Hand-over note, visit to a university field-robotics lab

They need a walking flying-wing drone for teaching and research on animals that change shape between air and ground. Students will fly it, walk it and mend it in a plain workshop with hand tools. They want three a year.

**In the air**
- One person launches it by hand, so 500 g at most.
- Width no more than 800 mm, to fit the launch cage.
- At least 15 m/s.
- It must glide steadily with hands off the sticks.

**On the ground**
- Grass, gravel and floors, in dry weather, at 50 mm/s or better.
- Never wider than 650 mm, which is the lane of their test course.
- At least 100 mm narrower than in flight. The change must work on command, both ways, within 5 s.
- If one side snags, its ground drive must still give 0.35 N m.

**Both**
- 9 minutes of mixed use at an average of 40 W.
- It runs from 11.1 V lithium packs with XT30 plugs, because their chargers and leads are made for those.
- It is controlled from their 2.4 GHz transmitters. Loss of signal must stop every drive.
- A wing that clips a post should give way and come back, not break.
- Whatever touches the ground will wear. A student should be able to change it in 10 minutes with hand tools.

**Price**
They have about 2,500 euros for each aircraft, with nothing extra for tooling.

**Our side**
This is ordinary work for a prototype and small-batch firm like ours. We have machining, sheet work, moulding, casting, printing, textiles, composites and electronics, in house or at regular suppliers, and the usual catalogues for motors, bearings and model-aircraft parts.

**Design reasoning**

**1. What the brief asks of the structure**

I set the mass budget at 390 g, a weight of 0.39 × 9.81 = 3.8 N. The estimate has since reached 483 g, or 4.7 N, and the parts must carry that. Three cases size the parts:
- a snagged side at 0.35 N m
- the whole weight landing on one side
- the wing opening while the aircraft stands on the ground

A tailless wing balances within a few millimetres, so every heavy item has to justify its place fore and aft.

**2. The wing tips are the legs**

Separate legs would need two more geared servos. At 14 g each that is 28 g, or 7% of the budget, before any leg is built. Instead each wing ends in a triangular tip, 80 mm in span, that turns endlessly on a spanwise axle. In flight the tips are the elevons. On the ground they step round and drag the body on a skid under its nose.

The axle sits at mid-chord, 122 mm from the point and 123 mm from the trailing edge, so both ends serve as feet. At 400 degrees a second a turn takes 0.9 s, and 50 mm/s needs 45 mm of progress per turn.

**3. Getting narrower without turning the axles**

The simplest fold is one hinge. With the outer rib 180 mm from it, bringing the rib in by 50 mm needs a swing of acos(130/180) = 44 degrees. The walking axle would turn by the same angle.

I use two parallelograms in series on each side, with 75 mm links joined by an elbow bar, so the outer rib stays parallel to the keel. A coupler ties the inner links to the outer ones and leaves one freedom. The shoulders turn 44 degrees and each rib moves out about 87 mm.

The coupler is 1.5 × 5 mm aluminium, 122.8 mm between centres. It buckles at π² × 69,000 × 1.41 / 122.8² = 64 N, against an estimated push of 33 N, or 33 × 483/390 = 41 N if all of it grows with the weight. The same strip in ABS would buckle at about 2 N.

**4. Springs open the wing, cords close it**

A rigid drive would pass a blow straight into its gears. Here a spring on each side holds the wing open against a stop, and a cord can only pull it shut. A blow on the steep front edge of a tip pushes inward, so the wing folds and comes back. A blow from straight ahead presses it onto its stop instead, because the rib moves aft as the wing opens.
- Each spring pulls 21 N when folded, on a 14 mm lever: 0.30 N m.
- The cord works at 16 mm radius on the link and 4.4 mm on the drum. The drum needs 2 × 0.30 × 4.4/16 = 0.17 N m.
- A stock 1000:1 gearmotor is rated at 0.25 N m. At 65 degrees a second it turns the drum 160 degrees in 2.5 s.

**5. Cloth over the part that folds**

Ripstop covers the folding bays. It is cut 181 mm across at the leading hem, where the open wing spans 177 mm, so the stop ends the travel and the cloth doesn't. The centre wing is a printed frame under taut cloth, 17.5 mm thick. The cost is a leading hem with no stiff member behind it between centre wing and rib. Whether it keeps its shape at 15 m/s is open; if it caves in or flaps, the hem needs an elastic cord that the open wing draws taut.

**6. Weight goes forward**

- A pusher propeller would put about 29 g of motor and propeller some 260 mm further aft. That moves the balance by 29 × 260/390 = 19 mm, so the propeller is at the nose.
- Servos on the tip axles would move 28 g aft by 102 mm, which is 7 mm of balance. They lie in the noses of the ribs instead, and toothed belts drive the axles.
- The battery lies against the firewall. The fins are 4 mm foam.

**7. The tip drive**

Twenty-tooth pulleys at both ends give 1:1. The servo gives up to 0.38 N m. At 0.35 N m the belt pulls 0.35/0.00637 = 55 N, so an outrigger with a ball bearing supports the outer end of the servo's pulley. An idler in a slot sets the tension.

The axle is 4 mm 7075 aluminium in two ball bearings. The worst footing is the outer end of the trailing edge, 99 mm from the outer bearing. With the belt set to 30 N a run and the aircraft at 480 g, belt and foot there bend the axle by 60 × 6.5 + 4.7 × 99 = 855 N mm. Over 6.28 mm³ that is 136 MPa, far below the alloy's yield. But the bending reverses with every turn, and the axle's flat begins in a square corner 2 mm further out. There it is (60 × 4.5 + 4.7 × 97)/5.2 = 140 MPa, before the corner's notch effect and any landing shock. Smooth 7075 endures about 160 MPa, so a lasting axle isn't shown. The flat needs a rounded run-out, or the axle must be steel (6 g more for the two, and about 7 g more ballast to balance them), and its fatigue life has to be worked out before release.

A servo that turns endlessly doesn't know its angle. A magnet on the axle's inner end faces a sensor in the rib, so the tip can find its flight position, and no wire crosses the turning joint.

**8. Power and leads**

- The pack holds 11.1 × 0.7 = 7.8 Wh. The brief's 40 W for 0.15 h takes 6 Wh.
- The motor draws 10 A and the 5 V supply at most about 1.4 A more, within the XT30's 15 A.
- The tip leads are laced to the links, with a loose bow at the wrist for the opening movement.
- The fold plug has five pins and the tip plugs six, so it fits neither tip's socket.
- Dry weather lets the autopilot lie uncovered in the channel, which saves a lid.

**9. Making three a year at this price**

Six wing tips a year can't pay for a mould, so the large shapes are printed and the drives come from catalogues.
- **Keel, nose shoe, frames, ribs, links, elbow bars:** ABS, filament printed. Pivot eyes and bearing seats are reamed.
- **Wing tips:** ABS, printed standing on the root, with 0.5 mm skins that close like a vault and need no support inside.
- **Pulleys, outriggers, fin clips:** printed in resin, for fine teeth and seats.
- **Motor plate, couplers, retainers:** laser-cut aluminium.
- **Ballast plates:** brass bar of 15 × 3 mm, sawn to 35 mm.
- **Drum, axles, posts, magnet cups:** turned aluminium. Idlers are turned acetal; idler bushes and coupler pins are turned brass.
- **Skins:** ripstop, stretched over a form or cut flat. Rubber tape and rough cloth cover the feet.
- **Bought:** motor, propeller, servos, gearmotor, belts, bearings, pivot pins, battery, speed controller, receiver.

**10. Assembly and service**

1. Put the speed controller, the motor's nuts and the fold drive into the keel.
2. Build each wing on its frame: spring, links, elbow bar, coupler, then the rib with its tip drive. Peg the frame to the keel and glue it there.
3. Tie the cords, lace the leads and try the fold.
4. Fit the propeller motor, autopilot and receiver.
5. Glue on the skins, sew the folding hems, and add the fins.
6. Fit the tips and tension the belts to 30 N a run: 4 × 30 × 2/102 = 2.4 N at the middle of the lower run then presses it in by 2 mm.
7. Fit the battery, the ballast and the nose shoe, set the flight positions, close the nose flap, and tie on the propeller last.

To change a tip, turn it upright to reach the screws, take off the idler and the outrigger, undo one set screw, and slide both pulleys off with the belt. The tip is glued to its pulley, so the spare is the pair.

To mend a link, unpick the hems, peel back the folding skins (for an inner link the centre wing's skins too, as they cover the shoulder pins), cut any lacing and tap out the pins with a punch. Whether students can do this and glue the cloth on again is still to be tried; if not, the skins need hook-and-loop edges.

**11. Check against the brief**

| Target | Verdict |
|---|---|
| 500 g | To be weighed. The budget is 390 g, but cloth and printed walls may bring it to about 440 g, and 40 g of ballast and 3 g of nose shoe to 483 g, before the roots' elastic |
| 800 mm in flight | Met: 720 mm |
| 650 mm on the ground | Met: 548 mm with tips level, 577 mm with a trailing edge straight down on each side |
| 100 mm narrower | Met: at least 143 mm |
| Change within 5 s | 2.5 s at the drum's rated speed; opening under load to be tested |
| 15 m/s | To be tested. Propeller pitch allows 0.089 × 14,500/60 = 21.5 m/s without slip |
| 50 mm/s walking | To be tested on each surface |
| 0.35 N m when snagged | To be tested. The servo's peak of 0.38 N m leaves only 8% for losses. With the belt at only 18 N a run, its slack side would go loose above 2 × 18 × 0.00637 = 0.23 N m and might jump teeth. Each run is therefore set to 0.38/(2 × 0.00637) = 30 N, to hold at the servo's peak. The extra friction must be tested against that 8%, and the belt's rating checked for 60 N on the tight side |
| 9 minutes at 40 W | Met on capacity: 6 of 7.8 Wh |
| 11.1 V, XT30, 2.4 GHz | Met, but the pack is made to order at 30 × 40 × 26 mm, as a longer one doesn't fit, and the receiver must be matched to the lab's transmitters |
| Steady glide | To be tested; the weakest point |
| Wing gives way | In part. A blow on a tip's front edge should fold the wing; to be tested. Missed for a blow from straight ahead, which the stop takes. The wing roots must be held by elastic instead of glue, so that the wing swings back and returns; its pull has to be worked out against flight, walking and a landing on one side. Across that joint the tip leads need slack, the nose flap stretch cloth, and each cord a catch that lets go above its closing pull of 0.30/0.016 = 19 N |
| Stop on lost signal | Assigned to the autopilot; to be tested |
| Worn parts changed in 10 minutes | Tips: to be timed. Nose: a skid that is part of the keel couldn't be changed, so a separate 1 mm shoe is taped under it. Peeling it off, cleaning the keel, laying new tape and pressing on the spare should take about 1 + 2 + 2 + 1 = 6 minutes; to be timed |
| 2,500 euros | Not costed. Printing, stock drives and the absence of moulds serve it, but parts and hours must be added up before we quote |

Without ballast, the balance point is estimated at 132 mm behind the firewall and the neutral point at 131 to 143 mm, so the pitch margin could be nil or slightly negative. Nothing may be added aft, and a glide comes before any powered flight. Three brass plates of 13.3 g, taped to the front of the firewall below the motor, bring the balance about 10 mm ahead of the neutral point, which is 5% of the mean chord of some 200 mm. In the worst case that means 121 mm. The middle of the plates is 4 mm ahead of the firewall, so this takes 440 × 11/125 = 39 g of their 40 g; the glides must settle whether a plate can come off.

The propeller is the other open fault. Its axis is 39 mm above the underside of the shoe and its radius is 89 mm, so a blade that stops upright meets the ground. A rubber ring lets it tilt, but nothing turns it level. It needs a catch that parks it level before the lab walks the aircraft; the model has none. I have the autopilot's program lock its motor while the wings are folded, and after that until a switch on the transmitter arms it for launch, so that a nudged throttle can't drive a blade into the ground beside a student.

The model below doesn't have the elastic wing roots yet. I won't fly the aircraft without its ballast or before the motor lock works, or release it to the lab before the wing roots give way, the propeller parks level, the axles' fatigue life is shown and the belts are proved at their setting.

design.py (build123d, millimetres) builds the pieces and their assembly, and ends with product, the parts list, where each made piece names the folder of its shop programs. Its other words: bodies: what moves as one, the first standing still; joins: how the copies of a body hold; joints: a tree, each at 0 in the pose drawn; stops: copies that meet at the end of a range; loops: pins that close a linkage; couples: gears, screws, belts and cables; springs: their two ends; cables: drawn only; order: each copy with the way it comes from, and how far; show: about six seconds of the product at work; slings: cloth or cord fast to two bodies; in_place: wound, tied or threaded where it sits; yearly: how many are made in a year; spec: the ratings, loads, sizes and flows of such a product; drives: what moves each axis; balances: it walks, flies, swims or balances. Part 1 of 3:

FILE: design.py
"""A flying wing that folds its span and walks on its turning wing tips."""
import math
from functools import cache

from build123d import *


# Body coordinates: x along the span, y aft from the firewall, z up from the chord.
# Wing coordinates: the same, turned up by the dihedral. +x is the robot's left wing.
LEFT, RIGHT = 1, -1
SIDES = {LEFT: "left", RIGHT: "right"}

PITCH, ROLL, LIFT = 11.13, -3.88, 24.62
TIP_ANGLE = {LEFT: 58, RIGHT: 124}  # trailing edge up from its place in flight
PROP_ANGLE = -22

# Centre wing: one symmetric four-digit section, drawn out along the sweep
DIHEDRAL, SWEEP, TRAIL_SWEEP = 7, 26, 17
APEX, TRAIL_APEX, SECTION_CHORD, DEPTH = 1, 240, 245, 17.5
CENTRE_SPAN, MID_RIB = 102, 59
WALL, SHELL = 1.2, 1.0
LEAD_STRIP, TRAIL_STRIP, ROOT_CAP, MID_CAP, OUTER_CAP = 6, 19, 27, 4, 11
STRINGER, STRINGER_FIRST, STRINGER_PITCH, STRINGERS = 1, 31, 12.5, 10
TRAIL_HOLE, TRAIL_HOLE_FIRST, TRAIL_HOLE_PITCH, TRAIL_HOLES = 7, 34, 9.8, 7
BED_TURN = 52  # the wing frame lies corner to corner on the printer's bed
CLOTH, SAG, SEAM, SKIN_ROOT, LAP = 0.25, 0.4, 0.4, 23, 4

# Keel
CHANNEL, POD, POD_FLOOR, POD_END = 20, 16, -24, 78  # inside half widths
KEEL = CHANNEL + WALL
FIREWALL, PAD, MOTOR_Z, MOUNT_PITCH, MOUNT_RIM, NUT_POCKET = 4.5, 0.5, 14, 26, 3.3, 2.7
CROSS_WALL, CROSS_TOP, DECK = 110, 11.5, 228
PEGS, FLOOR_WINDOW = (46, 128), (62, 22)
LEAD_WAY = 206  # where the tip leads leave the keel
SHOE_T, SHOE_TOP = 1, -19  # the pod's shoe wears on the ground and is changed
BALLAST, BALLAST_Z, BALLAST_PLATES = (35, 15, 3), -10.5, 3  # 40 g on the front of the firewall, below the motor

# Propeller drive
SPACER, PLATE, MOTOR_HOLES, BELL_D, PROP_D, PROP_PITCH = 3, 1.5, 12, 28, 178, 89
MOTOR_LENGTH, SAVER, HUB = 15, 5, 7
BLADE = [(6, 2.4), (15, 1.8), (19, 1.4), (19, 1.2), (17.5, 1), (15.5, 0.8), (13, 0.7), (10.5, 0.5), (4, 0.3)]  # chord and crown, from hub to tip

# Fold drive
DRUM_Z, GEAR_FACE, GEAR_W, GEAR_H = 1.5, 76, 12, 10
GEAR_L, CAN_L, TAB_L, TAB_W, TAB_PITCH = 12, 15, 1.5, 1.5, 9  # N20 at 1000:1: gearbox, motor and solder tabs
DRUM_CORE, DRUM_GROOVE, DRUM_SCREW, CORD = 8, 79.5, 84.5, 0.8
CORD_EYES = (-4.7, 4.7)  # in the drum's front flange
BRACKET_Y, BRACKET_SEAT = 92, 4
BRACKET_SCREWS = [(s * 15, BRACKET_Y + 3) for s in SIDES]  # from below
CAP_Y, CAP_PITCH = 71, 20

# Folding skeleton: two parallelograms on one elbow bar, tied by a coupler
SHOULDER_X, SHOULDER_Y, ARM_PITCH, ELBOW_X, ELBOW_STEP = 88, 96, 48, 6, 54
LINK, LINK_W, LINK_H, TONGUE, FORK, FORK_DEPTH, PIN = 75, 5, 8, 4, 4.4, 8, 2
WRIST_X, EYE = 152, PIN + 0.03  # the tongues' eyes are reamed
INNER_LEVER, OUTER_LEVER, COUPLER_T, JOURNAL = 31, 12, 1.5, 2.6
HORN, CORD_HORN, SPRING_HORN, SPRING_LUG = 16, (35, 100), -108, (28, 54)
HORN_GUSSET = 14  # how far along the drive link the spring's horn runs into it
SPRING_D, SPRING_WIRE, SPRING_COILS, SPRING_FREE, SPRING_EYE_T = 6.5, 0.8, 38, 38, 3  # pulls 14 N open and 21 N folded
OPEN_BY, SHUT_BY = 44, 3  # the shoulder's travel from the folded stance
REACH = (WRIST_X - SHOULDER_X) / 2 - ELBOW_X
FOLD = math.degrees(math.acos(REACH / LINK))  # of each link, from the span
DROP = LINK * math.sin(math.radians(FOLD))
SHOULDERS = [(SHOULDER_X, SHOULDER_Y + k * ARM_PITCH) for k in (0, 1)]
INNER_ELBOWS = [(x + REACH, y + DROP) for x, y in SHOULDERS]
OUTER_ELBOWS = [(x + 2 * ELBOW_X, y + ELBOW_STEP) for x, y in INNER_ELBOWS]
WRISTS = [(x + REACH, y - DROP) for x, y in OUTER_ELBOWS]
COUPLER_ENDS = [Vector(INNER_ELBOWS[0]) - Vector(REACH, DROP) * INNER_LEVER / LINK, Vector(OUTER_ELBOWS[1]) + Vector(REACH, -DROP) * OUTER_LEVER / LINK]
COUPLER = COUPLER_ENDS[1] - COUPLER_ENDS[0]
COUPLER_Z = -LINK_H / 2 - 0.3 - COUPLER_T

# Outer rib, fin and tip drive
RIB_X, RIB_NOSE, RIB_TAIL, RIB_TOP, RIB_BOTTOM, RIB_RISE, RIB_WEB = 179, 133, 318, 11, -6, 264, 1.2
POD_X, POD_NOSE, POD_TAIL, LEDGE_X = 155.5, 14, 176, 168
FIN_T, FIN_ROUND, FIN_TOP, FIN_SHOULDER, FIN_CORNER, CLIP_Y = 4, 1.5, 83, 181, 304, 156
DRIVE_Z, SERVO_Y, AXLE_Y, POST_Y, IDLER_Y, IDLER_Z = 3, 152.1, 254, 137.5, 223, 13
IDLER_SLOT = (6.5, 15.5)  # the idler's lowest and highest place: it is slid down until the belt is tight
BRACE_PITCH, BRACES, TAIL_WALL = 17, 4, 0.9
SERVO_L, SERVO_W, SERVO_H, SERVO_OFFSET, SERVO_LUG, SERVO_SCREWS, SPLINE = 23, 12, 22, 5.5, 4, 28, 4.8
TEETH, BELT_PITCH, BELT_W, BELT_BACK, FLANGE_D, FLANGE_T, LANE = 20, 2, 6, 0.63, 15, 0.8, 6.4  # GT2 belt
PULLEY_R = TEETH * BELT_PITCH / math.tau - 0.254
PULLEY_X, PULLEY_W = RIB_X + 0.5, LANE + 2 * FLANGE_T
IDLER_D, IDLER_FLANGE, BUSH_D, BUSH_BORE, WASHER_T = 12, 14, 4, 2.2, 0.3
SPIGOT_D, SPIGOT_L = 4, 9  # of the outrigger's post
HUB_R, HUB_BOSS, HUB_NUT, HUB_SCREW_X = 5, 7.5, 5, 191.5
OUTRIGGER_X, OUTRIGGER_T, RETAINER_T = PULLEY_X + PULLEY_W + 0.5, 3, 0.8
AXLE_D, AXLE_FLAT, AXLE_END, BEARING_X, BEARING_W, BEARING_D, BEARING_SHOULDER = 4, 1.5, 216, 166, 4, 9, 8.5  # 684 bearings
MAGNET_D, MAGNET_H, SENSOR_GAP = 6, 2.5, 2.8  # magnetised across its diameter; 1 mm from the sensor's top
MAGNET_X = BEARING_X - 6

# Wingeron
TIP_ROOT, TIP_SPAN, TIP_NOSE, TIP_TAIL, TIP_DEPTH, TIP_WALL, TIP_PLATE = 196, 80, 122, 123, 22, 0.5, 0.8
TIP_END_WALL = 1.2  # behind the grip strip and at the outer end
TIP_BELLY = 1.3  # moves the section's greatest thickness aft, to 40% of the chord
TIP_WINDOWS = [(-76, 40, 12), (-31, 40, 16), (31, 40, 13)]  # in the root face: place along the chord, length, width
EDGE_T, EDGE_W, EDGE_R, GRIP_T, GRIP_SPAN, GRIP_CAP = 5, 11, 1.5, 0.5, 77, 24

# Boards and supply
BOARD_W, BOARD_L, BOARD_T, BOARD_Y, BOARD_Z, BOARD_HOLES = 38.6, 78, 1.2, 159, 5.8, (32, 70)
TIP_SOCKETS, FOLD_SOCKET = {"right": (-9.5, 29), "left": (7, 29)}, (-4, 28.4)
POWER_SOCKET, RADIO_SOCKET, HEAD_ROOM = (6, 16), (-14, 14), 5.5
SENSOR_L, SENSOR_W, SENSOR_T, SENSOR_HOLES = 24, 11, 1.0, 18
SENSOR_SOCKET = (0, 0)
BATTERY, BATTERY_Y, BATTERY_Z, BATTERY_PLAY = (30, 40, 26), 25, -21, 0.5  # three 8 x 30 x 40 cells under their protection board
ESC, ESC_Y = (18, 24, 6), 64
RECEIVER, RECEIVER_AT = (13, 22, 4), (-2, 239, 5)
STRIP_X, STRIP_W, STRIP_T, FLAP_END = 21, 10, 1.8, 77
PILOT = 1.7  # for 2.2 mm thread-forming screws
BOND = 0.05  # the glue line in a printed seat
BEARING_SEAT, OUTRIGGER_SEAT = BEARING_D + 0.03, 7.03  # reamed, with room for the glue

# Fold skins. They are cut flat for the open wing, 181 across at the leading hem and 169 at the trailing one between their laps,
# where the open wing spans 177 and 165. In the folded stance all of that cloth lies in five deep, overlapping tucks.
RIB_TRAVEL, SLACK = (87, 8), 4  # outward and aft, as the wing opens; the cloth's spare width
HEM, HEM_ALLOWANCE, CREASE_STEPS, CREASE_W = 2.5, 6, 7, 1  # the allowance is turned in at the seam and isn't drawn
LAP_STATIONS = (0, 0, 0.1, 0.35, 0.65, 0.92, 1, 1)  # shares of the chord
# Creases, valley and crest in turn from the root outward. Each rounds off its corners (x, y, z), from the leading hem to the trailing one.
LEFT_TUCKS = [
    [(108, 61, 0), (107, 75, 13), (108, 85, 10), (108, 134, 9), (108, 196, 6), (109, 255, 4), (110, 269, 3), (111, 272, 0)],
    [(113, 59, 0), (109, 70, 21), (103, 95, 18), (103, 130, 13), (103, 199, 10), (103, 254, 7), (106, 274, 6), (108, 276, 0)],
    [(104, 75, 0), (112, 90, 10), (111, 98, 12), (110, 138, 11), (109, 199, 9), (109, 256, 8), (109, 274, 12), (112, 278, 0)],
    [(122, 71, 0), (118, 76, 18), (110, 98, 24), (107, 160, 21), (103, 207, 16), (99, 240, 11), (99, 276, 6), (99, 281, 0)],
    [(115, 77, 0), (118, 93, 10), (119, 104, 8), (118, 160, 8), (110, 226, 10), (104, 257, 12), (103, 276, 11), (104, 283, 0)],
    [(129, 80, 0), (125, 81, 16), (119, 109, 25), (114, 159, 28), (105, 204, 27), (99, 247, 23), (99, 281, 14), (99, 286, 0)],
    [(118, 88, 0), (121, 103, 10), (124, 123, 15), (123, 159, 17), (121, 211, 16), (119, 242, 12), (123, 268, 10), (131, 282, 0)],
    [(131, 91, 0), (131, 106, 17), (128, 133, 21), (126, 178, 22), (122, 223, 23), (118, 253, 25), (116, 280, 23), (123, 292, 0)],
    [(118, 98, 0), (121, 116, 10), (124, 141, 6), (124, 180, 7), (123, 239, 9), (124, 268, 12), (129, 271, 11), (138, 287, 0)],
    [(141, 113, 0), (143, 113, 15), (146, 136, 20), (147, 181, 24), (145, 231, 29), (145, 284, 33), (149, 291, 32), (160, 280, 0)],
    [(135, 113, 0), (139, 114, 12), (143, 143, 14), (146, 186, 16), (150, 245, 21), (153, 286, 30), (148, 298, 30), (147, 297, 0)]]
RIGHT_TUCKS = [
    [(110, 59, 0), (108, 60, 5), (106, 85, 5), (109, 134, 8), (108, 210, 6), (113, 248, 3), (118, 266, 9), (122, 281, 0)],
    [(117, 62, 0), (116, 68, 16), (108, 94, 20), (106, 138, 18), (108, 206, 17), (110, 253, 15), (110, 271, 12), (115, 291, 0)],
    [(106, 78, 0), (111, 85, 8), (109, 95, 14), (112, 144, 12), (112, 216, 10), (114, 257, 11), (118, 273, 11), (122, 291, 0)],
    [(122, 75, 0), (122, 77, 13), (119, 93, 29), (118, 155, 24), (115, 219, 22), (121, 259, 20), (119, 289, 13), (118, 296, 0)],
    [(116, 87, 0), (117, 95, 15), (116, 101, 15), (119, 164, 11), (118, 210, 8), (119, 260, 7), (121, 284, 7), (126, 295, 0)],
    [(125, 91, 0), (132, 112, 23), (131, 143, 24), (127, 178, 23), (121, 209, 22), (131, 275, 17), (137, 281, 7), (144, 290, 0)],
    [(109, 97, 0), (113, 111, 13), (127, 151, 7), (124, 182, 9), (124, 227, 13), (134, 252, 8), (146, 260, 20), (148, 293, 0)],
    [(138, 111, 0), (132, 113, 11), (133, 133, 18), (145, 184, 20), (150, 225, 20), (145, 258, 30), (135, 279, 26), (128, 297, 0)],
    [(131, 113, 0), (127, 119, 9), (132, 141, 10), (143, 182, 11), (145, 233, 14), (144, 258, 16), (145, 274, 18), (143, 303, 0)],
    [(162, 120, 0), (164, 119, 16), (158, 162, 25), (159, 201, 22), (160, 237, 21), (153, 254, 29), (139, 295, 30), (128, 312, 0)],
    [(157, 121, 0), (158, 122, 13), (153, 157, 15), (152, 179, 12), (151, 229, 8), (149, 274, 9), (145, 293, 13), (136, 314, 0)]]
HANGING_TUCKS = [
    [(110, 59, 0), (107, 78, 9), (105, 88, 6), (111, 133, 7), (110, 211, 7), (114, 248, 4), (117, 265, 10), (122, 281, 0)],
    [(117, 62, 0), (107, 81, 22), (99, 91, 20), (100, 142, 16), (100, 208, 14), (104, 253, 12), (108, 271, 13), (115, 291, 0)],
    [(106, 78, 0), (109, 88, 7), (103, 98, 17), (103, 140, 16), (110, 215, 13), (113, 256, 13), (117, 273, 12), (122, 291, 0)],
    [(122, 75, 0), (113, 74, 15), (104, 110, 29), (107, 163, 28), (113, 220, 23), (118, 259, 20), (119, 287, 14), (118, 296, 0)],
    [(116, 87, 0), (113, 97, 7), (107, 103, 8), (117, 163, 12), (118, 211, 7), (119, 260, 7), (120, 283, 8), (126, 295, 0)],
    [(125, 91, 0), (111, 145, 35), (115, 150, 23), (121, 180, 22), (119, 209, 15), (125, 272, 12), (134, 271, 12), (144, 290, 0)],
    [(109, 97, 0), (114, 135, 26), (125, 156, 9), (128, 177, 8), (129, 227, 6), (135, 250, 8), (140, 256, 23), (148, 293, 0)],
    [(138, 111, 0), (130, 138, 37), (125, 159, 25), (136, 180, 20), (139, 225, 22), (133, 253, 28), (131, 276, 24), (128, 297, 0)],
    [(131, 113, 0), (118, 131, 19), (138, 152, 12), (142, 187, 13), (144, 234, 15), (142, 255, 18), (141, 274, 18), (143, 303, 0)],
    [(162, 120, 0), (140, 139, 35), (140, 164, 32), (150, 197, 39), (149, 240, 34), (142, 255, 33), (133, 292, 26), (128, 312, 0)],
    [(157, 121, 0), (137, 143, 37), (153, 181, 41), (157, 187, 38), (153, 231, 17), (149, 276, 12), (141, 291, 14), (136, 314, 0)]]
TUCKS = {(LEFT, 1): LEFT_TUCKS, (RIGHT, 1): RIGHT_TUCKS, (LEFT, -1): LEFT_TUCKS, (RIGHT, -1): HANGING_TUCKS}  # by side, and above or below

DOWN = (Align.CENTER, Align.CENTER, Align.MAX)
UP = (Align.CENTER, Align.CENTER, Align.MIN)


def tan(degrees):
    return math.tan(math.radians(degrees))


def polar(r, degrees):
    return Vector(r, 0).rotate(Axis.Z, degrees)


def lead(x):
    return APEX + abs(x) * tan(SWEEP)


def trail(x):
    return TRAIL_APEX + abs(x) * tan(TRAIL_SWEEP)


def half(s, chord=SECTION_CHORD, depth=DEPTH):
    """Half the section's thickness, s behind its nose."""
    c = max(s, 0) / chord
    return 5 * depth * (0.2969 * c**0.5 - 0.126 * c - 0.3516 * c**2 + 0.2843 * c**3 - 0.1015 * c**4)


def contour(offset, first=0.0, last=SECTION_CHORD):
    """Points (s, z) of the section's upper side, moved outward by offset."""
    points = []
    for k in range(21):
        s = (first**0.5 + (last**0.5 - first**0.5) * k / 20) ** 2
        way = Vector(1e-4, half(s + 1e-4) - half(s)).normalized()
        points.append((s - offset * way.Y, half(s) + offset * way.X))
    return points


def section(offset=0, first=0.0, last=SECTION_CHORD):
    top = contour(offset, first, last)
    low = [(s, -z) for s, z in top]
    with BuildSketch() as s:
        with BuildLine():
            if first:
                Spline(top)
                Spline(low)
                Line(top[0], low[0])
            else:
                for side, up in ((top, 1), (low, -1)):
                    Spline((-offset, 0), *side[1:], tangents=((0, up), (Vector(side[-1]) - Vector(side[-2])).normalized()), tangent_scalars=(1, 1))
            Line(top[-1], low[-1])
        make_face()
    return s.sketch


def layer(inner, outer, first=0.02):
    """The section of a layer that lies on the upper side."""
    a, b = contour(inner, first), contour(outer, first)
    with BuildSketch() as s:
        with BuildLine():
            Spline(a)
            Spline(b)
            Line(a[0], b[0])
            Line(a[-1], b[-1])
        make_face()
    return s.sketch


def swept(profile):
    """A section drawn out from the keel along the leading edge."""
    return Solid.extrude(Plane.YZ * Pos(APEX, 0) * profile.face(), Vector(1, tan(SWEEP), 0) * (CENTRE_SPAN + 5))


def block(x0, x1, y0, y1, z0, z1):
    return Solid.make_box(x1 - x0, y1 - y0, z1 - z0, Plane(origin=(x0, y0, z0)))


def planform(x0, x1, front=-2, rear=0):
    return [(x0, lead(x0) + front), (x1, lead(x1) + front), (x1, trail(x1) - rear), (x0, trail(x0) - rear)]


def mirrored(piece):
    with BuildPart() as p:
        add(piece.mirror(Plane.YZ))
    return p.part


# ---------------------------------------------------------------- centre

def panels(inset=0):
    """The open fields between the upper members of a wing frame."""
    with BuildSketch() as s:
        for x0, x1 in ((ROOT_CAP, MID_RIB - MID_CAP / 2), (MID_RIB + MID_CAP / 2, CENTRE_SPAN - OUTER_CAP)):
            Polygon(*planform(x0 + inset, x1 - inset, LEAD_STRIP + 1 + inset, TRAIL_STRIP + inset), align=None)
        with Locations(*[(MID_RIB, trail(MID_RIB) - STRINGER_FIRST - k * STRINGER_PITCH) for k in range(STRINGERS)]):
            Rectangle(100, STRINGER + 2 * inset, rotation=TRAIL_SWEEP, mode=Mode.SUBTRACT)
        with Locations((SHOULDER_X - 2, SHOULDER_Y - 1)):
            RectangleRounded(26 + 2 * inset, 17 + 2 * inset, 3 + inset, rotation=SWEEP, mode=Mode.SUBTRACT)
        with Locations(*[(x := TRAIL_HOLE_FIRST + k * TRAIL_HOLE_PITCH, trail(x) - TRAIL_STRIP / 2) for k in range(TRAIL_HOLES)]):
            Circle(TRAIL_HOLE / 2 - inset)
    return s.sketch


@cache
def wing_frame():
    root = Plane(Rot(0, DIHEDRAL, 0) * Plane.YZ.offset(KEEL).location)  # plumb, against the keel
    with BuildPart() as room:
        add(swept(section(-SHELL, LEAD_STRIP, 226)))
        with BuildSketch():
            Polygon(*planform(CHANNEL, CENTRE_SPAN - WALL, rear=2), align=None)
        extrude(amount=DEPTH, both=True, mode=Mode.INTERSECT)
        split(bisect_by=root.offset(WALL))
        add(block(MID_RIB - WALL / 2, MID_RIB + WALL / 2, 0, 300, -DEPTH, DEPTH), mode=Mode.SUBTRACT)
    with BuildPart() as p:
        add(swept(section()))
        with BuildSketch() as plan:
            Polygon(*planform(KEEL - 0.4, CENTRE_SPAN, front=-0.1), align=None)
            fillet(plan.vertices(), 1.5)
            with Locations((KEEL, (lead(KEEL) + trail(KEEL)) / 2)):
                Rectangle(4, trail(KEEL) - lead(KEEL) - 8)
        extrude(amount=DEPTH, both=True, mode=Mode.INTERSECT)
        split(bisect_by=root)
        add(room.part, mode=Mode.SUBTRACT)
        extrude(panels(), amount=DEPTH, dir=(0, 0, 1), mode=Mode.SUBTRACT)
        with BuildSketch():  # the underside is open between its caps
            for x0, x1 in ((ROOT_CAP - 1, MID_RIB - 1.5), (MID_RIB + 1.5, CENTRE_SPAN - LAP - 2)):
                Polygon(*planform(x0, x1, LEAD_STRIP + 1, 4), align=None)
        extrude(amount=DEPTH, dir=(0, 0, -1), mode=Mode.SUBTRACT)
        # Windows in the webs, for the spring, the cord, the leads and the links
        for x, windows in ((KEEL, ((88, 36, 11), (150, 28, 9), (180, 22, 7), (LEAD_WAY, 14, 4.5))),
                           (MID_RIB, ((65, 24, 11), (106, 36, 11), (150, 30, 10), (187, 32, 7))),
                           (CENTRE_SPAN, ((86, 24, 11), (130, 100, 14.8), (182, 50, 13)))):
            with BuildSketch(Plane.YZ.offset(x)):
                for y, length, height in windows:
                    with Locations((y, 0)):
                        SlotOverall(length, height)
                if x == CENTRE_SPAN:
                    with Locations((lead(x), 0)):
                        add(section(-SHELL - 0.3, LEAD_STRIP, 226), mode=Mode.INTERSECT)
            extrude(amount=2.4 if x == KEEL else WALL + 0.1, both=True, mode=Mode.SUBTRACT)
        # Two spars, each ending in the tongue of a shoulder
        for x, y in SHOULDERS:
            spar = Plane(origin=(x, y, 0), x_dir=polar(1, SWEEP), z_dir=(0, 0, 1))
            length = (x - KEEL - 0.8) / math.cos(math.radians(SWEEP))
            with BuildSketch(spar):
                Polygon((-length + 0.73, 1.5), (-length - 0.73, -1.5), (-6, -1.5), (-6, 1.5), align=None)
                with Locations(((MID_RIB - x) / math.cos(math.radians(SWEEP)), 0)):  # a knuckle where it crosses the rib
                    Ellipse(2.6, 3.8, rotation=-SWEEP - 8)
            extrude(amount=4.5, both=True)
            with BuildSketch(spar):
                with Locations((-5, 0)):
                    SlotCenterToCenter(10, 7)
            extrude(amount=TONGUE / 2, both=True)
        with BuildSketch(spar):  # a web on the rear spar carries the stop's moment to the root
            Polygon((1.7 - length, 3), (-1.3 - length, -3), (-32, -8), (-5, -3), (-5, 3), (-32, 8), align=None)
        extrude(amount=SHELL / 2, both=True)
        with Locations(Vector(SHOULDERS[0]) - polar(10, SWEEP)):
            Cylinder(2, 8, align=UP)
        with BuildSketch(Plane(origin=(*SHOULDERS[1], 0), x_dir=polar(1, FOLD - OPEN_BY), z_dir=(0, 0, 1))):  # the stop of the open wing
            Polygon((-6, 0), (-6, -3), (2, -8.5), (10.5, -5.5), (10.5, -LINK_W / 2), (3, -LINK_W / 2), align=None)
        extrude(amount=TONGUE / 2, both=True)
        with BuildSketch():  # the spring's lug, a web between the root and the front spar
            x, y = SPRING_LUG
            Polygon((KEEL + 0.8, y - 3), (x, y - 3), (x + 3, y), (x + 3, y + 14), (KEEL + 0.8, y + 10), align=None)
            with Locations(SPRING_LUG):
                Circle(3)
                Circle(1, mode=Mode.SUBTRACT)
        extrude(amount=SPRING_EYE_T / 2, both=True)
        with Locations(*SHOULDERS):
            Hole(EYE / 2, TONGUE)
        with Locations((*SHOULDERS[0], 3)):
            Cylinder(2, DEPTH, align=UP, mode=Mode.SUBTRACT)
        with Locations(COUPLER_ENDS[0]):
            Cylinder(2.5, DEPTH, align=DOWN, mode=Mode.SUBTRACT)
        with BuildSketch(root):
            with Locations((PEGS[0], KEEL * tan(DIHEDRAL))):
                Circle(2.1)
            with Locations((PEGS[1], KEEL * tan(DIHEDRAL))):
                SlotCenterToCenter(1.2, 4.2)
        extrude(amount=3, mode=Mode.SUBTRACT)
    return p.part


def make_left_wing_frame():
    with BuildPart() as p:
        add(wing_frame(), rotation=(0, 0, BED_TURN))
    return p.part


def make_right_wing_frame():
    return mirrored(make_left_wing_frame())


def keel_pod(grow):
    """The outside of the keel's pod, moved outward by grow."""
    with BuildPart() as p:
        add(block(-POD - WALL - grow, POD + WALL + grow, PAD - grow, POD_END, POD_FLOOR - grow, 0))
        fillet(p.edges().filter_by(Axis.Y).group_by(Axis.Z)[0], 7 + grow)
        fillet(p.faces().sort_by(Axis.Y)[0].edges().filter_by(lambda e: e.center().Z < -1), 3 + grow)
    return p.part


def make_nose_shoe():
    with BuildPart() as p:
        add(keel_pod(SHOE_T))
        add(keel_pod(0), mode=Mode.SUBTRACT)
        split(bisect_by=Plane.XY.offset(SHOE_TOP), keep=Keep.BOTTOM)
    return p.part


def make_ballast_plate():
    with BuildPart() as p:
        with BuildSketch():
            RectangleRounded(BALLAST[0], BALLAST[1], 2)
        extrude(amount=BALLAST[2])
    return p.part


@cache
def make_keel():
    rise, battery_stop = KEEL * tan(DIHEDRAL), BATTERY_Y + BATTERY[1] / 2 + BATTERY_PLAY
    root = Plane.YZ * Pos(lead(KEEL) + 0.2, rise)
    with BuildPart() as well:
        add(block(-POD, POD, FIREWALL, POD_END + 1, POD_FLOOR + WALL, 20))
        fillet(well.edges().filter_by(Axis.Y).group_by(Axis.Z)[0], 7 - WALL)
    with BuildPart() as p:
        extrude(root * section(), amount=KEEL, both=True)
        with BuildSketch():
            Polygon((-KEEL, trail(KEEL)), (0, trail(0)), (KEEL, trail(KEEL)), (KEEL, 300), (-KEEL, 300), align=None)
        extrude(amount=DEPTH, both=True, mode=Mode.SUBTRACT)
        with BuildSketch(Plane.XY.offset(-1)):  # cheeks from the firewall to the wing roots
            Polygon((-POD, 1), (POD, 1), (KEEL - 0.3, 12), (KEEL - 0.3, 20), (0.3 - KEEL, 20), (0.3 - KEEL, 12), align=None)
        extrude(amount=5.5)
        add(keel_pod(0))
        with BuildSketch(Plane.XZ.offset(-PAD)):
            with Locations((0, MOTOR_Z)):
                RectangleRounded(MOUNT_PITCH + 2 * MOUNT_RIM, MOUNT_PITCH + 2 * MOUNT_RIM, 2)
        extrude(amount=PAD - FIREWALL)
        with BuildSketch(Plane.XZ):
            with Locations((0, MOTOR_Z)), GridLocations(MOUNT_PITCH, MOUNT_PITCH, 2, 2):
                Circle(3)
        extrude(amount=-PAD)
        add(well.part, mode=Mode.SUBTRACT)
        add(block(-CHANNEL, CHANNEL, 26, POD_END + 1, -2.5, 20), mode=Mode.SUBTRACT)
        add(block(-CHANNEL, CHANNEL, POD_END, CROSS_WALL, -20, 20), mode=Mode.SUBTRACT)
        with BuildSketch(Plane.YZ):  # the board's bay, down to its floor
            with Locations((lead(KEEL) + 0.2, rise)):
                add(section(-SHELL, LEAD_STRIP, 226))
            with Locations((0, rise)):
                Rectangle(300, 20, align=Align.MIN)
            with Locations((CROSS_WALL + WALL, -20)):
                Rectangle(DECK - CROSS_WALL - WALL, 40, align=Align.MIN, mode=Mode.INTERSECT)
        extrude(amount=CHANNEL, both=True, mode=Mode.SUBTRACT)
        with BuildSketch():  # a window in the floor saves weight and airs the board
            with Locations((0, BOARD_Y)):
                SlotOverall(*FLOOR_WINDOW, rotation=90)
        extrude(amount=-DEPTH, mode=Mode.SUBTRACT)
        add(block(-CHANNEL, CHANNEL, CROSS_WALL, CROSS_WALL + 8, CROSS_TOP - WALL, CROSS_TOP))
        with Locations((RECEIVER_AT[0], DECK + 5, RECEIVER_AT[2])):
            Box(RECEIVER[0], 10, 2, align=DOWN)
        with Locations(*[(x, trail(x) - 7, 0) for x in (-15, 15)]):
            Hole(2.5, DEPTH)
        for s in SIDES:
            add(block(*sorted((s * 7, s * 8.2)), FIREWALL, POD_END, POD_FLOOR + 1, BATTERY_Z))  # rails
            add(block(*sorted((s * (POD - 3), s * POD)), battery_stop, battery_stop + WALL, BATTERY_Z, -3))
            add(block(*sorted((s * (CHANNEL - 2), s * CHANNEL)), BRACKET_Y, BRACKET_Y + 6, 0, BRACKET_SEAT))
            add(block(*sorted((s * (SENSOR_L / 2 + 0.5), s * CHANNEL)), BRACKET_Y, BRACKET_Y + 6, BRACKET_SEAT - 2, BRACKET_SEAT))
            add(block(*sorted((s * (GEAR_W / 2 + 0.05), s * 13)), CAP_Y - 4, CAP_Y + 4, -5, DRUM_Z + GEAR_H / 2 - 0.3))  # the gearmotor's cradle
        add(block(-CHANNEL, CHANNEL, battery_stop, battery_stop + WALL, -3, BATTERY_Z + BATTERY[2]))  # keeps the cells off the gearmotor's tabs
        with Locations(*[(x, y, BRACKET_SEAT) for x, y in BRACKET_SCREWS]):
            Hole(1.25, 2)
        add(block(-POD, POD, CAP_Y - 4, CAP_Y + 4, -6, DRUM_Z - GEAR_H / 2))
        with Locations(*[(s * CAP_PITCH / 2, CAP_Y, DRUM_Z + GEAR_H / 2) for s in SIDES]):
            Cylinder(PILOT / 2, 7, align=DOWN, mode=Mode.SUBTRACT)
        for spot in GridLocations(*BOARD_HOLES, 2, 2).local_locations:
            x, y = spot.position.X, spot.position.Y + BOARD_Y
            floor = rise - half(y - lead(KEEL)) + 0.6
            with Locations((x, y, BOARD_Z)):
                Cylinder(2.5, BOARD_Z - floor, align=DOWN)
                Cylinder(PILOT / 2, 6.2, align=DOWN, mode=Mode.SUBTRACT)
        # Motor screws, the hexagonal pockets for their nuts, and the way for the motor's leads
        with BuildSketch(Plane.XZ):
            with Locations((0, MOTOR_Z)):
                with GridLocations(MOUNT_PITCH, MOUNT_PITCH, 2, 2):
                    Circle(1.2)
                Circle(7)
            with Locations((0, MOTOR_Z - 8.5)):
                SlotOverall(8, 4.5)
        extrude(amount=-FIREWALL, mode=Mode.SUBTRACT)
        with BuildSketch(Plane.XZ.offset(-FIREWALL)):
            with Locations((0, MOTOR_Z)), GridLocations(MOUNT_PITCH, MOUNT_PITCH, 2, 2):
                RegularPolygon(2.1, 6, major_radius=False, rotation=30)
        extrude(amount=NUT_POCKET, mode=Mode.SUBTRACT)
        # Pegs for the wing frames, and ways for cords and leads
        for s in SIDES:
            with BuildSketch(Plane.YZ.offset(s * KEEL)):
                with Locations(*[(y, rise) for y in PEGS]):
                    Circle(2)
            extrude(amount=s * 2)
        with BuildSketch(Plane.YZ):
            with Locations((DRUM_GROOVE + 3, 0)):
                SlotOverall(7, 4)
            with Locations((LEAD_WAY, rise)):
                SlotOverall(12, 4)
        extrude(amount=KEEL + 1, both=True, mode=Mode.SUBTRACT)
        with BuildSketch(Plane.XZ.offset(-CROSS_WALL + 1)):
            with Locations((0, -1.5)):
                SlotOverall(24, 5)
            with Locations((CHANNEL - 2.5, CROSS_TOP - 4)):
                Circle(2.2)
        extrude(amount=-3, mode=Mode.SUBTRACT)
    return p.part


# ---------------------------------------------------------------- cloth

@cache
def wing_form(lift, sag, margin=0):
    """The full section of the centre wing, lift proud of the frame, and sunk by sag between its upper members."""
    with BuildPart() as p:
        add(swept(section(lift)))
        with BuildSketch():
            Polygon(*planform(SKIN_ROOT - margin, CENTRE_SPAN + margin, rear=-lift), align=None)
        extrude(amount=DEPTH, both=True, mode=Mode.INTERSECT)
        if sag:
            with BuildPart(mode=Mode.SUBTRACT):
                extrude(panels(lift), amount=DEPTH, dir=(0, 0, 1))
                add(swept(section(lift - sag, 2, 236)), mode=Mode.SUBTRACT)
    return p.part


@cache
def covering(sag):
    """Taut cloth, wrapped round the leading and the trailing edge as far as the seam."""
    with BuildPart() as p:
        add(wing_form(CLOTH, sag))
        add(wing_form(0, sag, 2), mode=Mode.SUBTRACT)
        split(bisect_by=Plane.XY.offset(SEAM / 2))
    return p.part


def make_left_upper_skin():
    return covering(SAG)


def make_right_upper_skin():
    return mirrored(covering(SAG))


def make_right_lower_skin():  # lies the other way up
    return covering(0)


def make_left_lower_skin():  # lies the other way up
    return mirrored(covering(0))


def along(table, x):
    """Straight interpolation in a table of (x, value)."""
    for (x0, a), (x1, b) in zip(table, table[1:]):
        if x <= x1:
            return a + (b - a) * max(x - x0, 0) / (x1 - x0)
    return table[-1][1]


def curve(points):
    return Edge.make_spline([Vector(p) for p in points], parameters=list(range(len(points))))


def drape(rows):
    """A smooth face through rows of points."""
    return Shell.make_loft([Wire([curve(row)]) for row in rows]).face()


def cloth(rows):
    """Cloth that lies on the face through these rows."""
    last, outer = len(rows) - 1, []
    for j, row in enumerate(rows):
        across = [row[min(i + 1, len(row) - 1)] - row[max(i - 1, 0)] for i in range(len(row))]
        aft = [b - a for a, b in zip(rows[max(j - 1, 0)], rows[min(j + 1, last)])]
        outer.append([p + u.cross(v).normalized() * CLOTH for p, u, v in zip(row, across, aft)])
    faces = [drape(rows), drape(outer)]
    hems = [Face.make_surface_from_curves(a, b) for a, b in zip(faces[0].edges(), faces[1].edges())]
    with BuildPart() as p:
        add(Solid(Shell(faces + hems)).fix())
    return p.part


def rounding(s, length):
    return math.sqrt(1 - (1 - min(max(s, 0) / length, 1)) ** 2)


def crease(corners):
    """Points on the chain of parabolas that rounds off these corners."""
    joints = [corners[0], *((a + b) / 2 for a, b in zip(corners[1:-2], corners[2:-1])), corners[-1]]
    shares = [k / CREASE_STEPS for k in range(CREASE_STEPS)]
    return [a * (1 - t) ** 2 + c * 2 * t * (1 - t) + b * t**2 for a, c, b in zip(joints, corners[1:], joints[1:]) for t in shares] + [corners[-1]]


def lap_line(x, front, rear, nose, height):
    """A line from hem to hem, a glue line above the seat whose height is given along y."""
    places = [front + t * (rear - front) for t in crease(LAP_STATIONS)]
    return [Vector(x, y, (height(y) + BOND) * rounding(y - front, nose) * rounding(rear - y, HEM)) for y in places]


def mitres(lines, i):
    """Along line i: each point, the way across the cloth, and the step that leads one unit off both panels that meet there."""
    line, (before, after) = lines[i], (min(max(k, 0), len(lines) - 2) for k in (i - 1, i))
    ways = [Vector(0, 0, 1), *(b - a for a, b in zip(line, line[2:])), Vector(0, 0, -1)]  # the hems lie in the chord's plane
    for j, aft in enumerate(ways):
        a, b = ((lines[k + 1][j] - lines[k][j]).cross(aft).normalized() for k in (before, after))
        yield line[j], aft.cross(a + b).normalized(), (a + b) / (1 + a.dot(b))


@cache
def gathered(side, up):
    """The lines of a fold skin's inner face: two on the centre wing, two for each crease, and two on the rib. A lower skin (up = -1) is drawn the other way up."""
    edge = RIB_X - FIN_T - 0.5 if up > 0 else LEDGE_X + LAP
    ledge = [(0, RIB_TOP), (RIB_TAIL, RIB_TOP)] if up > 0 else [(RIB_RISE, -RIB_BOTTOM), (RIB_RISE + 24, 1.5)]
    root = [lap_line(x, front := lead(x) - 2 * CLOTH, trail(x) + HEM, 2 * CLOTH, lambda y: half(y - front) + CLOTH) for x in (CENTRE_SPAN - LAP, CENTRE_SPAN)]
    tip = [lap_line(x, RIB_NOSE - 1.6 - (RIB_X - x) * tan(SWEEP), RIB_TAIL + HEM, POD_NOSE, lambda y: along(ledge, y)) for x in (edge - LAP, edge)]
    sharp = [root[1], *(crease([Vector(c) for c in corners]) for corners in TUCKS[side, up]), tip[0]]
    blunt = [[p + across * k * CREASE_W / 2 for p, across, _ in mitres(sharp, i)] for i in range(1, len(sharp) - 1) for k in (-1, 1)]
    return [*root, *blunt, *tip]


def ruled(edges):
    """The panels between neighbouring edges."""
    return [Face.make_surface_from_curves(a, b) for a, b in zip(edges, edges[1:])]


@cache
def loose_skin(side, up):
    inner = gathered(side, up)
    outer = [[p + off * CLOTH for p, _, off in mitres(inner, i)] for i in range(len(inner))]
    faces = ruled([curve(line) for line in (*inner, *outer[::-1], inner[0])])
    for hem in (0, -1):
        faces += ruled([Edge.make_line(a[hem], b[hem]) for a, b in zip(inner, outer)])
    with BuildPart() as p:
        add(Solid(Shell(faces)).fix())
    return p.part if side * up > 0 else mirrored(p.part)


def make_left_upper_fold_skin():
    return loose_skin(LEFT, 1)


def make_right_upper_fold_skin():
    return loose_skin(RIGHT, 1)


def make_left_lower_fold_skin():
    return loose_skin(LEFT, -1)


def make_right_lower_fold_skin():
    return loose_skin(RIGHT, -1)


def make_left_flap_strip():
    with BuildPart() as p:
        add(swept(layer(CLOTH, CLOTH + STRIP_T, 2)))
        add(block(STRIP_X, STRIP_X + STRIP_W, 0, FLAP_END, 0, DEPTH), mode=Mode.INTERSECT)
    return p.part


def make_right_flap_strip():
    return mirrored(make_left_flap_strip())


@cache
def flap_rows():
    edge, front, rows = STRIP_X + 1.5, FIREWALL + 4, []
    for j in range(25):
        row = []
        for i in range(-14, 15):
            x, y = edge * i / 14, front + (FLAP_END - front) * j / 24
            seat = max(abs(x), STRIP_X - 2)
            strip = seat * tan(DIHEDRAL) + half(max(y - lead(seat + 1), 4) + 0.6) + CLOTH + STRIP_T + 0.05
            free = math.cos(math.pi / 2 * min(abs(x) / (STRIP_X - 2), 1)) ** 2
            row.append(Vector(x, y, strip + free * (13.5 - strip + 0.7 * math.sin(y / 5 + x / 6))))
        rows.append(row)
    return rows


def make_nose_flap():
    return cloth(flap_rows())


# ---------------------------------------------------------------- standard parts

def ring(outer, inner, height):
    with BuildPart() as p:
        Cylinder(outer / 2, height, align=UP)
        Hole(inner / 2)
    return p.part


def pan_screw(d, length, head_d, head_h, point=False):
    with BuildPart() as p:
        Cylinder(head_d / 2, head_h, align=UP)
        fillet(p.edges().sort_by(Axis.Z)[-1], head_h / 2)
        Cylinder(d / 2, length, align=DOWN)
        chamfer(p.edges().sort_by(Axis.Z)[0], d * (0.4 if point else 0.12))
        with Locations((0, 0, head_h)):
            Box(head_d * 0.5, 0.5, head_h * 0.6, align=DOWN, mode=Mode.SUBTRACT)
            Box(0.5, head_d * 0.5, head_h * 0.6, align=DOWN, mode=Mode.SUBTRACT)
    return p.part


def m2_screw(length):
    return pan_screw(2, length, 4, 1.6)


def make_tapping_screw():
    return pan_screw(2.2, 6.5, 4.2, 1.8, point=True)


def hex_nut(d, flats, height):
    with BuildPart() as p:
        with BuildSketch():
            RegularPolygon(flats / 2, 6, major_radius=False, rotation=30)
            Circle(d / 2, mode=Mode.SUBTRACT)
        extrude(amount=height)
    return p.part


def set_screw(length):
    with BuildPart() as p:
        Cylinder(1.5, length, align=DOWN)
        chamfer(p.edges().sort_by(Axis.Z)[0], 0.4)
        with BuildSketch():
            RegularPolygon(0.75, 6, major_radius=False)
        extrude(amount=-2, mode=Mode.SUBTRACT)
    return p.part


def dowel(d, length, lead_in=0.2):
    with BuildPart() as p:
        Cylinder(d / 2, length, align=UP)
        chamfer(p.edges().filter_by(GeomType.CIRCLE), lead_in)
    return p.part


def slab(size, radius):
    with BuildPart() as p:
        Box(*size, align=UP)
        fillet(p.edges().filter_by(Axis.Y), radius)
    return p.part


# ---------------------------------------------------------------- propeller drive (z is forward)

def make_motor_plate():
    with BuildPart() as p:
        with BuildSketch() as s:
            Circle(9.5)
            for turn in (45, -45):
                SlotCenterToCenter(MOUNT_PITCH * math.sqrt(2), 6, rotation=turn)
            fillet(s.vertices().filter_by(lambda v: Vector(v).length < 10), 2)
            Circle(3, mode=Mode.SUBTRACT)
            with GridLocations(MOUNT_PITCH, MOUNT_PITCH, 2, 2):
                Circle(1.2, mode=Mode.SUBTRACT)
            with PolarLocations(MOTOR_HOLES / 2, 4):
                Circle(1.2, mode=Mode.SUBTRACT)
        extrude(amount=PLATE)
    return p.part


def make_motor_stator():
    """Base, bearing tube and twelve wound teeth of the outrunner."""
    with BuildPart() as p:
        Cylinder(10.5, 3.5, align=UP)
        Cylinder(5, 10.5, align=UP)
        with BuildSketch(Plane.XY.offset(5)):
            with PolarLocations(8, 12):
                RectangleRounded(7, 3, 1)
        extrude(amount=5.5)
        Hole(1.55)
        with PolarLocations(MOTOR_HOLES / 2, 4):
            Cylinder(1, 3.2, align=UP, mode=Mode.SUBTRACT)
    return p.part


def make_motor_rotor():
    with BuildPart() as p:
        with Locations((0, 0, 4)):
            Cylinder(BELL_D / 2, 8.5, align=UP)
        chamfer(p.edges().sort_by(Axis.Z)[-1], 0.8)
        Cylinder(12, 11, align=UP, mode=Mode.SUBTRACT)
        with Locations((0, 0, 10.55)):
            Cylinder(4, MOTOR_LENGTH - 10.55, align=UP)
        with BuildSketch(Plane.XY.offset(10.8)):
            with PolarLocations(8.5, 5):
                Circle(2.8)
        extrude(amount=3, mode=Mode.SUBTRACT)
        with Locations((0, 0, -0.9)):
            Cylinder(1.5, MOTOR_LENGTH + SAVER + 3, align=UP)
            Cylinder(2.5, 0.85, align=UP)
    return p.part


def make_prop_saver():
    with BuildPart() as p:
        Cylinder(4.5, SAVER, align=UP)
        Cylinder(2.7, SAVER + 3, align=UP)
        Hole(1.5)
        with Locations((0, 0, SAVER / 2)):
            Cylinder(1, 10, rotation=(90, 0, 0), mode=Mode.SUBTRACT)
    return p.part


def make_propeller():
    sections = []
    for k, (chord, thick) in enumerate(BLADE):
        r = 3.5 + k * (PROP_D / 2 - 3.5) / (len(BLADE) - 1)
        twist = min(math.degrees(math.atan(PROP_PITCH / math.tau / r)), 28)
        place = Plane.YZ.offset(r) * Pos(0, 3.5) * Rot(0, 0, twist)
        sections.append(place * Wire([Edge.make_three_point_arc((-chord / 2, 0), (0, thick), (chord / 2, 0)), Edge.make_line((chord / 2, 0), (chord / 2, -0.3)),
                                      Edge.make_line((chord / 2, -0.3), (-chord / 2, -0.3)), Edge.make_line((-chord / 2, -0.3), (-chord / 2, 0))]))
    with BuildPart() as p:
        Cylinder(5, HUB, align=UP)
        fillet(p.edges().sort_by(Axis.Z)[-1], 1)
        with PolarLocations(0, 2):
            add(Solid.make_loft(sections))
        Cylinder(2.75, 3.5, align=UP, mode=Mode.SUBTRACT)
        Hole(1.5)
    return p.part


def make_prop_ring():
    """A rubber ring, stretched from one screw of the saver over the hub to the other."""
    r, side, top = 0.75, 5.75, SAVER + HUB + 0.72
    corners = [(a * 1.73, b * side, z) for a, b, z in ((1, 1, 0.77), (1, 1, top), (1, -1, top), (1, -1, 0.77), (-1, -1, 0.77), (-1, -1, top), (-1, 1, top), (-1, 1, 0.77))]
    with BuildPart() as p:
        with BuildLine() as path:
            FilletPolyline(*corners, radius=1.7, close=True)
        with BuildSketch(Plane(path.wire() @ 0, z_dir=path.wire() % 0)):
            Circle(r)
        sweep()
    return p.part


# ---------------------------------------------------------------- fold drive (z is aft, y is down)

def make_fold_gearmotor():  # N20 size, run on 5 V
    with BuildPart() as p:
        Box(GEAR_W, GEAR_H, GEAR_L, align=DOWN)
        with BuildSketch(Plane.XY.offset(-GEAR_L)):
            Circle(GEAR_W / 2)
            Rectangle(GEAR_W, GEAR_H, mode=Mode.INTERSECT)
        extrude(amount=-CAN_L)
        with Locations((0, 0, -GEAR_L - CAN_L)):
            Cylinder(2.5, 1.2, align=DOWN)
            with GridLocations(TAB_PITCH, 0, 2, 1):
                Box(0.3, TAB_W, TAB_L, align=DOWN)
        Cylinder(2, 0.7, align=UP)
        with Locations((0, 0, -5)):
            Cylinder(1.55, 6, align=UP, mode=Mode.SUBTRACT)
    return p.part


def make_fold_gearmotor_shaft():
    with BuildPart() as p:
        with Locations((0, 0, -5)):
            Cylinder(1.5, 15, align=UP)
        add(block(-2, 2, -2, -1, 2, 10), mode=Mode.SUBTRACT)
    return p.part


DRUM_SHOULDER, DRUM_BORE, DRUM_LANE = BRACKET_Y - GEAR_FACE - 0.4, 3.02, 3.2
DRUM_END, LANE_FROM = DRUM_SHOULDER + 3, DRUM_GROOVE - GEAR_FACE - DRUM_LANE / 2
DRUM = [(6, 1), (6, LANE_FROM + DRUM_LANE - 1), (5.5, LANE_FROM + DRUM_LANE - 1), (5.5, DRUM_SHOULDER), (4, DRUM_SHOULDER), (4, DRUM_END - 0.3), (3.7, DRUM_END)]


def make_drum():
    with BuildPart() as p:
        add(turned(DRUM))
        with Locations((0, 0, DRUM_END)):
            CounterBoreHole(DRUM_BORE / 2, CUP_D / 2, MAGNET_H)  # the gearmotor's 3 mm shaft and the magnet
        add(Pos(0, 0, LANE_FROM) * ring(14, DRUM_CORE, DRUM_LANE), mode=Mode.SUBTRACT)
        with Locations((0, 0, DRUM_SCREW - GEAR_FACE)):
            Cylinder(1.5, 12, rotation=(90, 0, 0), mode=Mode.SUBTRACT)
        with Locations(*[(x, 0, LANE_FROM) for x in CORD_EYES]):  # each cord is knotted through the flange
            Hole(0.5, LANE_FROM)
    return p.part


def make_motor_cap():
    with BuildPart() as p:
        with BuildSketch():
            RectangleRounded(CAP_PITCH + 7, 8, 2)
            with GridLocations(CAP_PITCH, 0, 2, 1):
                Circle(1.25, mode=Mode.SUBTRACT)
        extrude(amount=2)
    return p.part


FOLD_SENSOR_Y = GEAR_FACE + DRUM_END + SENSOR_GAP


def make_drum_bracket():
    span = CHANNEL - 0.05
    with BuildPart() as p:
        add(block(-span, span, BRACKET_Y, BRACKET_Y + 7, BRACKET_SEAT, CROSS_TOP))
        fillet(p.edges().filter_by(Axis.X).group_by(Axis.Z)[-1], 1.5)
        with BuildSketch(Plane.XZ.offset(-BRACKET_Y)):
            with Locations((0, DRUM_Z)):
                Circle(6.5)
                SlotCenterToCenter(SENSOR_HOLES, 6)
        extrude(amount=BRACKET_Y - FOLD_SENSOR_Y)
        with BuildSketch(Plane.XZ.offset(-BRACKET_Y)):  # a brow over the drum
            with Locations((0, CROSS_TOP - 1.5)):
                RectangleRounded(12, 3, 1)
        extrude(amount=2.5)
        with BuildSketch(Plane.XY.offset(BRACKET_SEAT)):  # braces to the keel's walls
            for s in SIDES:
                Polygon((s * 6.3, BRACKET_Y + 1), (s * 6.3, BRACKET_Y - 5), (s * span, POD_END - 2), (s * span, POD_END + 1.5), (s * 8.8, BRACKET_Y - 3.5), (s * 8.8, BRACKET_Y + 1), align=None)
        extrude(amount=3.5, dir=(0, 0, 1))
        add(block(-SENSOR_L / 2 - 0.5, SENSOR_L / 2 + 0.5, FOLD_SENSOR_Y, BRACKET_Y + 8, -10, DRUM_Z + SENSOR_W / 2 + 0.5), mode=Mode.SUBTRACT)
        add(block(span - 2.8, span, BRACKET_Y, BRACKET_Y + 8, CROSS_TOP - 3.5, CROSS_TOP), mode=Mode.SUBTRACT)  # the supply lead passes here
        with Locations(*[(x, y, BRACKET_SEAT) for x, y in BRACKET_SCREWS]):
            Cylinder(PILOT / 2, 5.5, align=UP, mode=Mode.SUBTRACT)
        with Locations(Plane.XZ.offset(-FOLD_SENSOR_Y)):
            with Locations((0, DRUM_Z)):
                Cylinder(4.15, 6, align=UP, mode=Mode.SUBTRACT)
                Box(11, 9.4, 2.2, align=UP, mode=Mode.SUBTRACT)
                with GridLocations(SENSOR_HOLES, 0, 2, 1):
                    Cylinder(PILOT / 2, 6.5, align=UP, mode=Mode.SUBTRACT)
    return p.part

# ---------------------------------------------------------------- folding skeleton

def link(horns):
    with BuildPart() as p:
        with BuildSketch():
            with Locations((LINK / 2, 0)):
                SlotCenterToCenter(LINK, LINK_W)
            if horns:
                Circle(4.5)
                with BuildLine():
                    arc = CenterArc((0, 0), HORN + CORD, CORD_HORN[0], CORD_HORN[1] - CORD_HORN[0])
                    Polyline(arc @ 1, (0, 0), (HORN + 4, 0), arc @ 0)
                make_face()
                eye, across = polar(HORN, SPRING_HORN), polar(1, SPRING_HORN + 90)
                Polygon(Vector(HORN_GUSSET, 0), Vector(0, 0), across * -4.5, eye - across * 3, eye + across * 3, align=None)
                with Locations(eye):
                    Circle(3)
        extrude(amount=LINK_H / 2, both=True)
        with Locations((0, 0), (LINK, 0)):
            Cylinder(FORK_DEPTH, FORK, mode=Mode.SUBTRACT)
            Hole(PIN / 2, LINK_H)
        with Locations(*[(x, 0) for x in ((LINK - INNER_LEVER,) if horns else (OUTER_LEVER, LINK - OUTER_LEVER))]):
            Hole(PIN / 2, LINK_H)
        with Locations(*[(LINK / 2 + x, 0) for x in ((14, 22) if horns else (-18, -11, -4, 4, 11, 18))]):
            Cylinder(2 if horns else 2.2, LINK_W + 0.2, rotation=(90, 0, 0), mode=Mode.SUBTRACT)
        if horns:  # an eye for the spring's hook and one for the cord's knot
            with Locations(polar(HORN, SPRING_HORN), polar(HORN - 3, CORD_HORN[0] + 12)):
                Hole(1, LINK_H)
            with Locations(*[polar(HORN, SPRING_HORN) + (0, 0, s * (LINK_H + SPRING_EYE_T) / 2) for s in SIDES]):  # thin enough for the hook
                Cylinder(5, LINK_H, mode=Mode.SUBTRACT)
            with BuildSketch(Plane.XZ.rotated((0, 0, CORD_HORN[0]))):  # a groove keeps the slack cord on its quadrant
                Polygon((HORN - CORD / 2, -0.5), (HORN + 2, -2), (HORN + 2, 2), (HORN - CORD / 2, 0.5), align=None)
            revolve(axis=Axis.Z, revolution_arc=CORD_HORN[1] - CORD_HORN[0] + 5, mode=Mode.SUBTRACT)
    return p.part


def make_link():
    return link(False)


def make_drive_link():
    return link(True)


ELBOW_EYES = [(s * ELBOW_X, k * ARM_PITCH + (s > 0) * ELBOW_STEP) for s in SIDES for k in (0, 1)]


def make_elbow_bar():
    with BuildPart() as p:
        add(block(-2, 2, -3.5, ELBOW_STEP + ARM_PITCH + 3.5, -LINK_H / 2, LINK_H / 2))
        with BuildSketch():
            for x, y in ELBOW_EYES:
                with Locations((x, y)):
                    Circle(3.5)
                with Locations((x / 2, y)):
                    Rectangle(ELBOW_X, 7)
            with Locations(*ELBOW_EYES):
                Circle(EYE / 2, mode=Mode.SUBTRACT)
        extrude(amount=TONGUE / 2, both=True)
        with Locations(*[(0, y) for y in (12, 24, 36, 66, 78, 90)]):
            Cylinder(2.2, 4.2, rotation=(0, 90, 0), mode=Mode.SUBTRACT)
    return p.part


def make_coupler():
    with BuildPart() as p:
        with BuildSketch():
            SlotCenterToCenter(COUPLER.length, LINK_W)
            with GridLocations(COUPLER.length, 0, 2, 1):
                Circle(JOURNAL / 2 + 0.1, mode=Mode.SUBTRACT)
        extrude(amount=COUPLER_T)
    return p.part


# Head, journal and knurled shank of the coupler's pin, from the head's bearing face: (radius, z)
SHANK = PIN / 2 + 0.01  # as turned: the knurl stands 0.1 proud of it
COUPLER_PIN = [(2, -0.6), (2, 0), (JOURNAL / 2, 0), (JOURNAL / 2, COUPLER_T + 0.5), (SHANK, COUPLER_T + 0.5), (SHANK, 7.2), (SHANK - 0.3, 7.5)]


def turned(profile, bore=0):
    with BuildPart() as p:
        with BuildSketch(Plane.XZ):
            Polygon((bore / 2, profile[0][1]), *profile, (bore / 2, profile[-1][1]), align=None)
        revolve(axis=Axis.Z)
    return p.part


def make_coupler_pin():
    return turned(COUPLER_PIN)


def make_pivot_pin():
    """The knurl at its upper end bites into the fork's upper cheek."""
    return turned([(PIN / 2 - 0.2, 0), (PIN / 2, 0.2), (PIN / 2, LINK_H - 1.6), (PIN / 2 + 0.04, LINK_H - 1.4), (PIN / 2 + 0.04, LINK_H)])


SPRING_ENDS = [Vector(SPRING_LUG), Vector(SHOULDERS[0]) + polar(HORN, FOLD + SPRING_HORN)]
SPRING_WAY = (SPRING_ENDS[1] - SPRING_ENDS[0]).normalized()
SPRING_LENGTH = round((SPRING_ENDS[1] - SPRING_ENDS[0]).length - 5, 1)


def make_opening_spring():
    return ring(SPRING_D, SPRING_D - 2 * SPRING_WIRE, SPRING_LENGTH)


# ---------------------------------------------------------------- outer rib and fin

TIP_SENSOR_X = MAGNET_X - SENSOR_GAP
SERVO_MIDDLE = SERVO_Y + SERVO_OFFSET
LUG_W, LUG_TOP, LUG_FOOT = 8, 23, 3


def rib_pod(inset):
    """The blunt nose of the rib, swept like the wing."""
    middle, high = (RIB_TOP + RIB_BOTTOM) / 2, (RIB_TOP - RIB_BOTTOM) / 2 - inset
    with BuildSketch(Plane.YZ.offset(RIB_X)) as s:
        with Locations((RIB_NOSE + POD_NOSE, middle)):
            Ellipse(POD_NOSE - inset, high)
            Rectangle(60, 2 * high, align=(Align.MIN, Align.CENTER))
    return Solid.extrude(s.sketch.face(), Vector(-1, -tan(SWEEP), 0) * (RIB_X - POD_X))
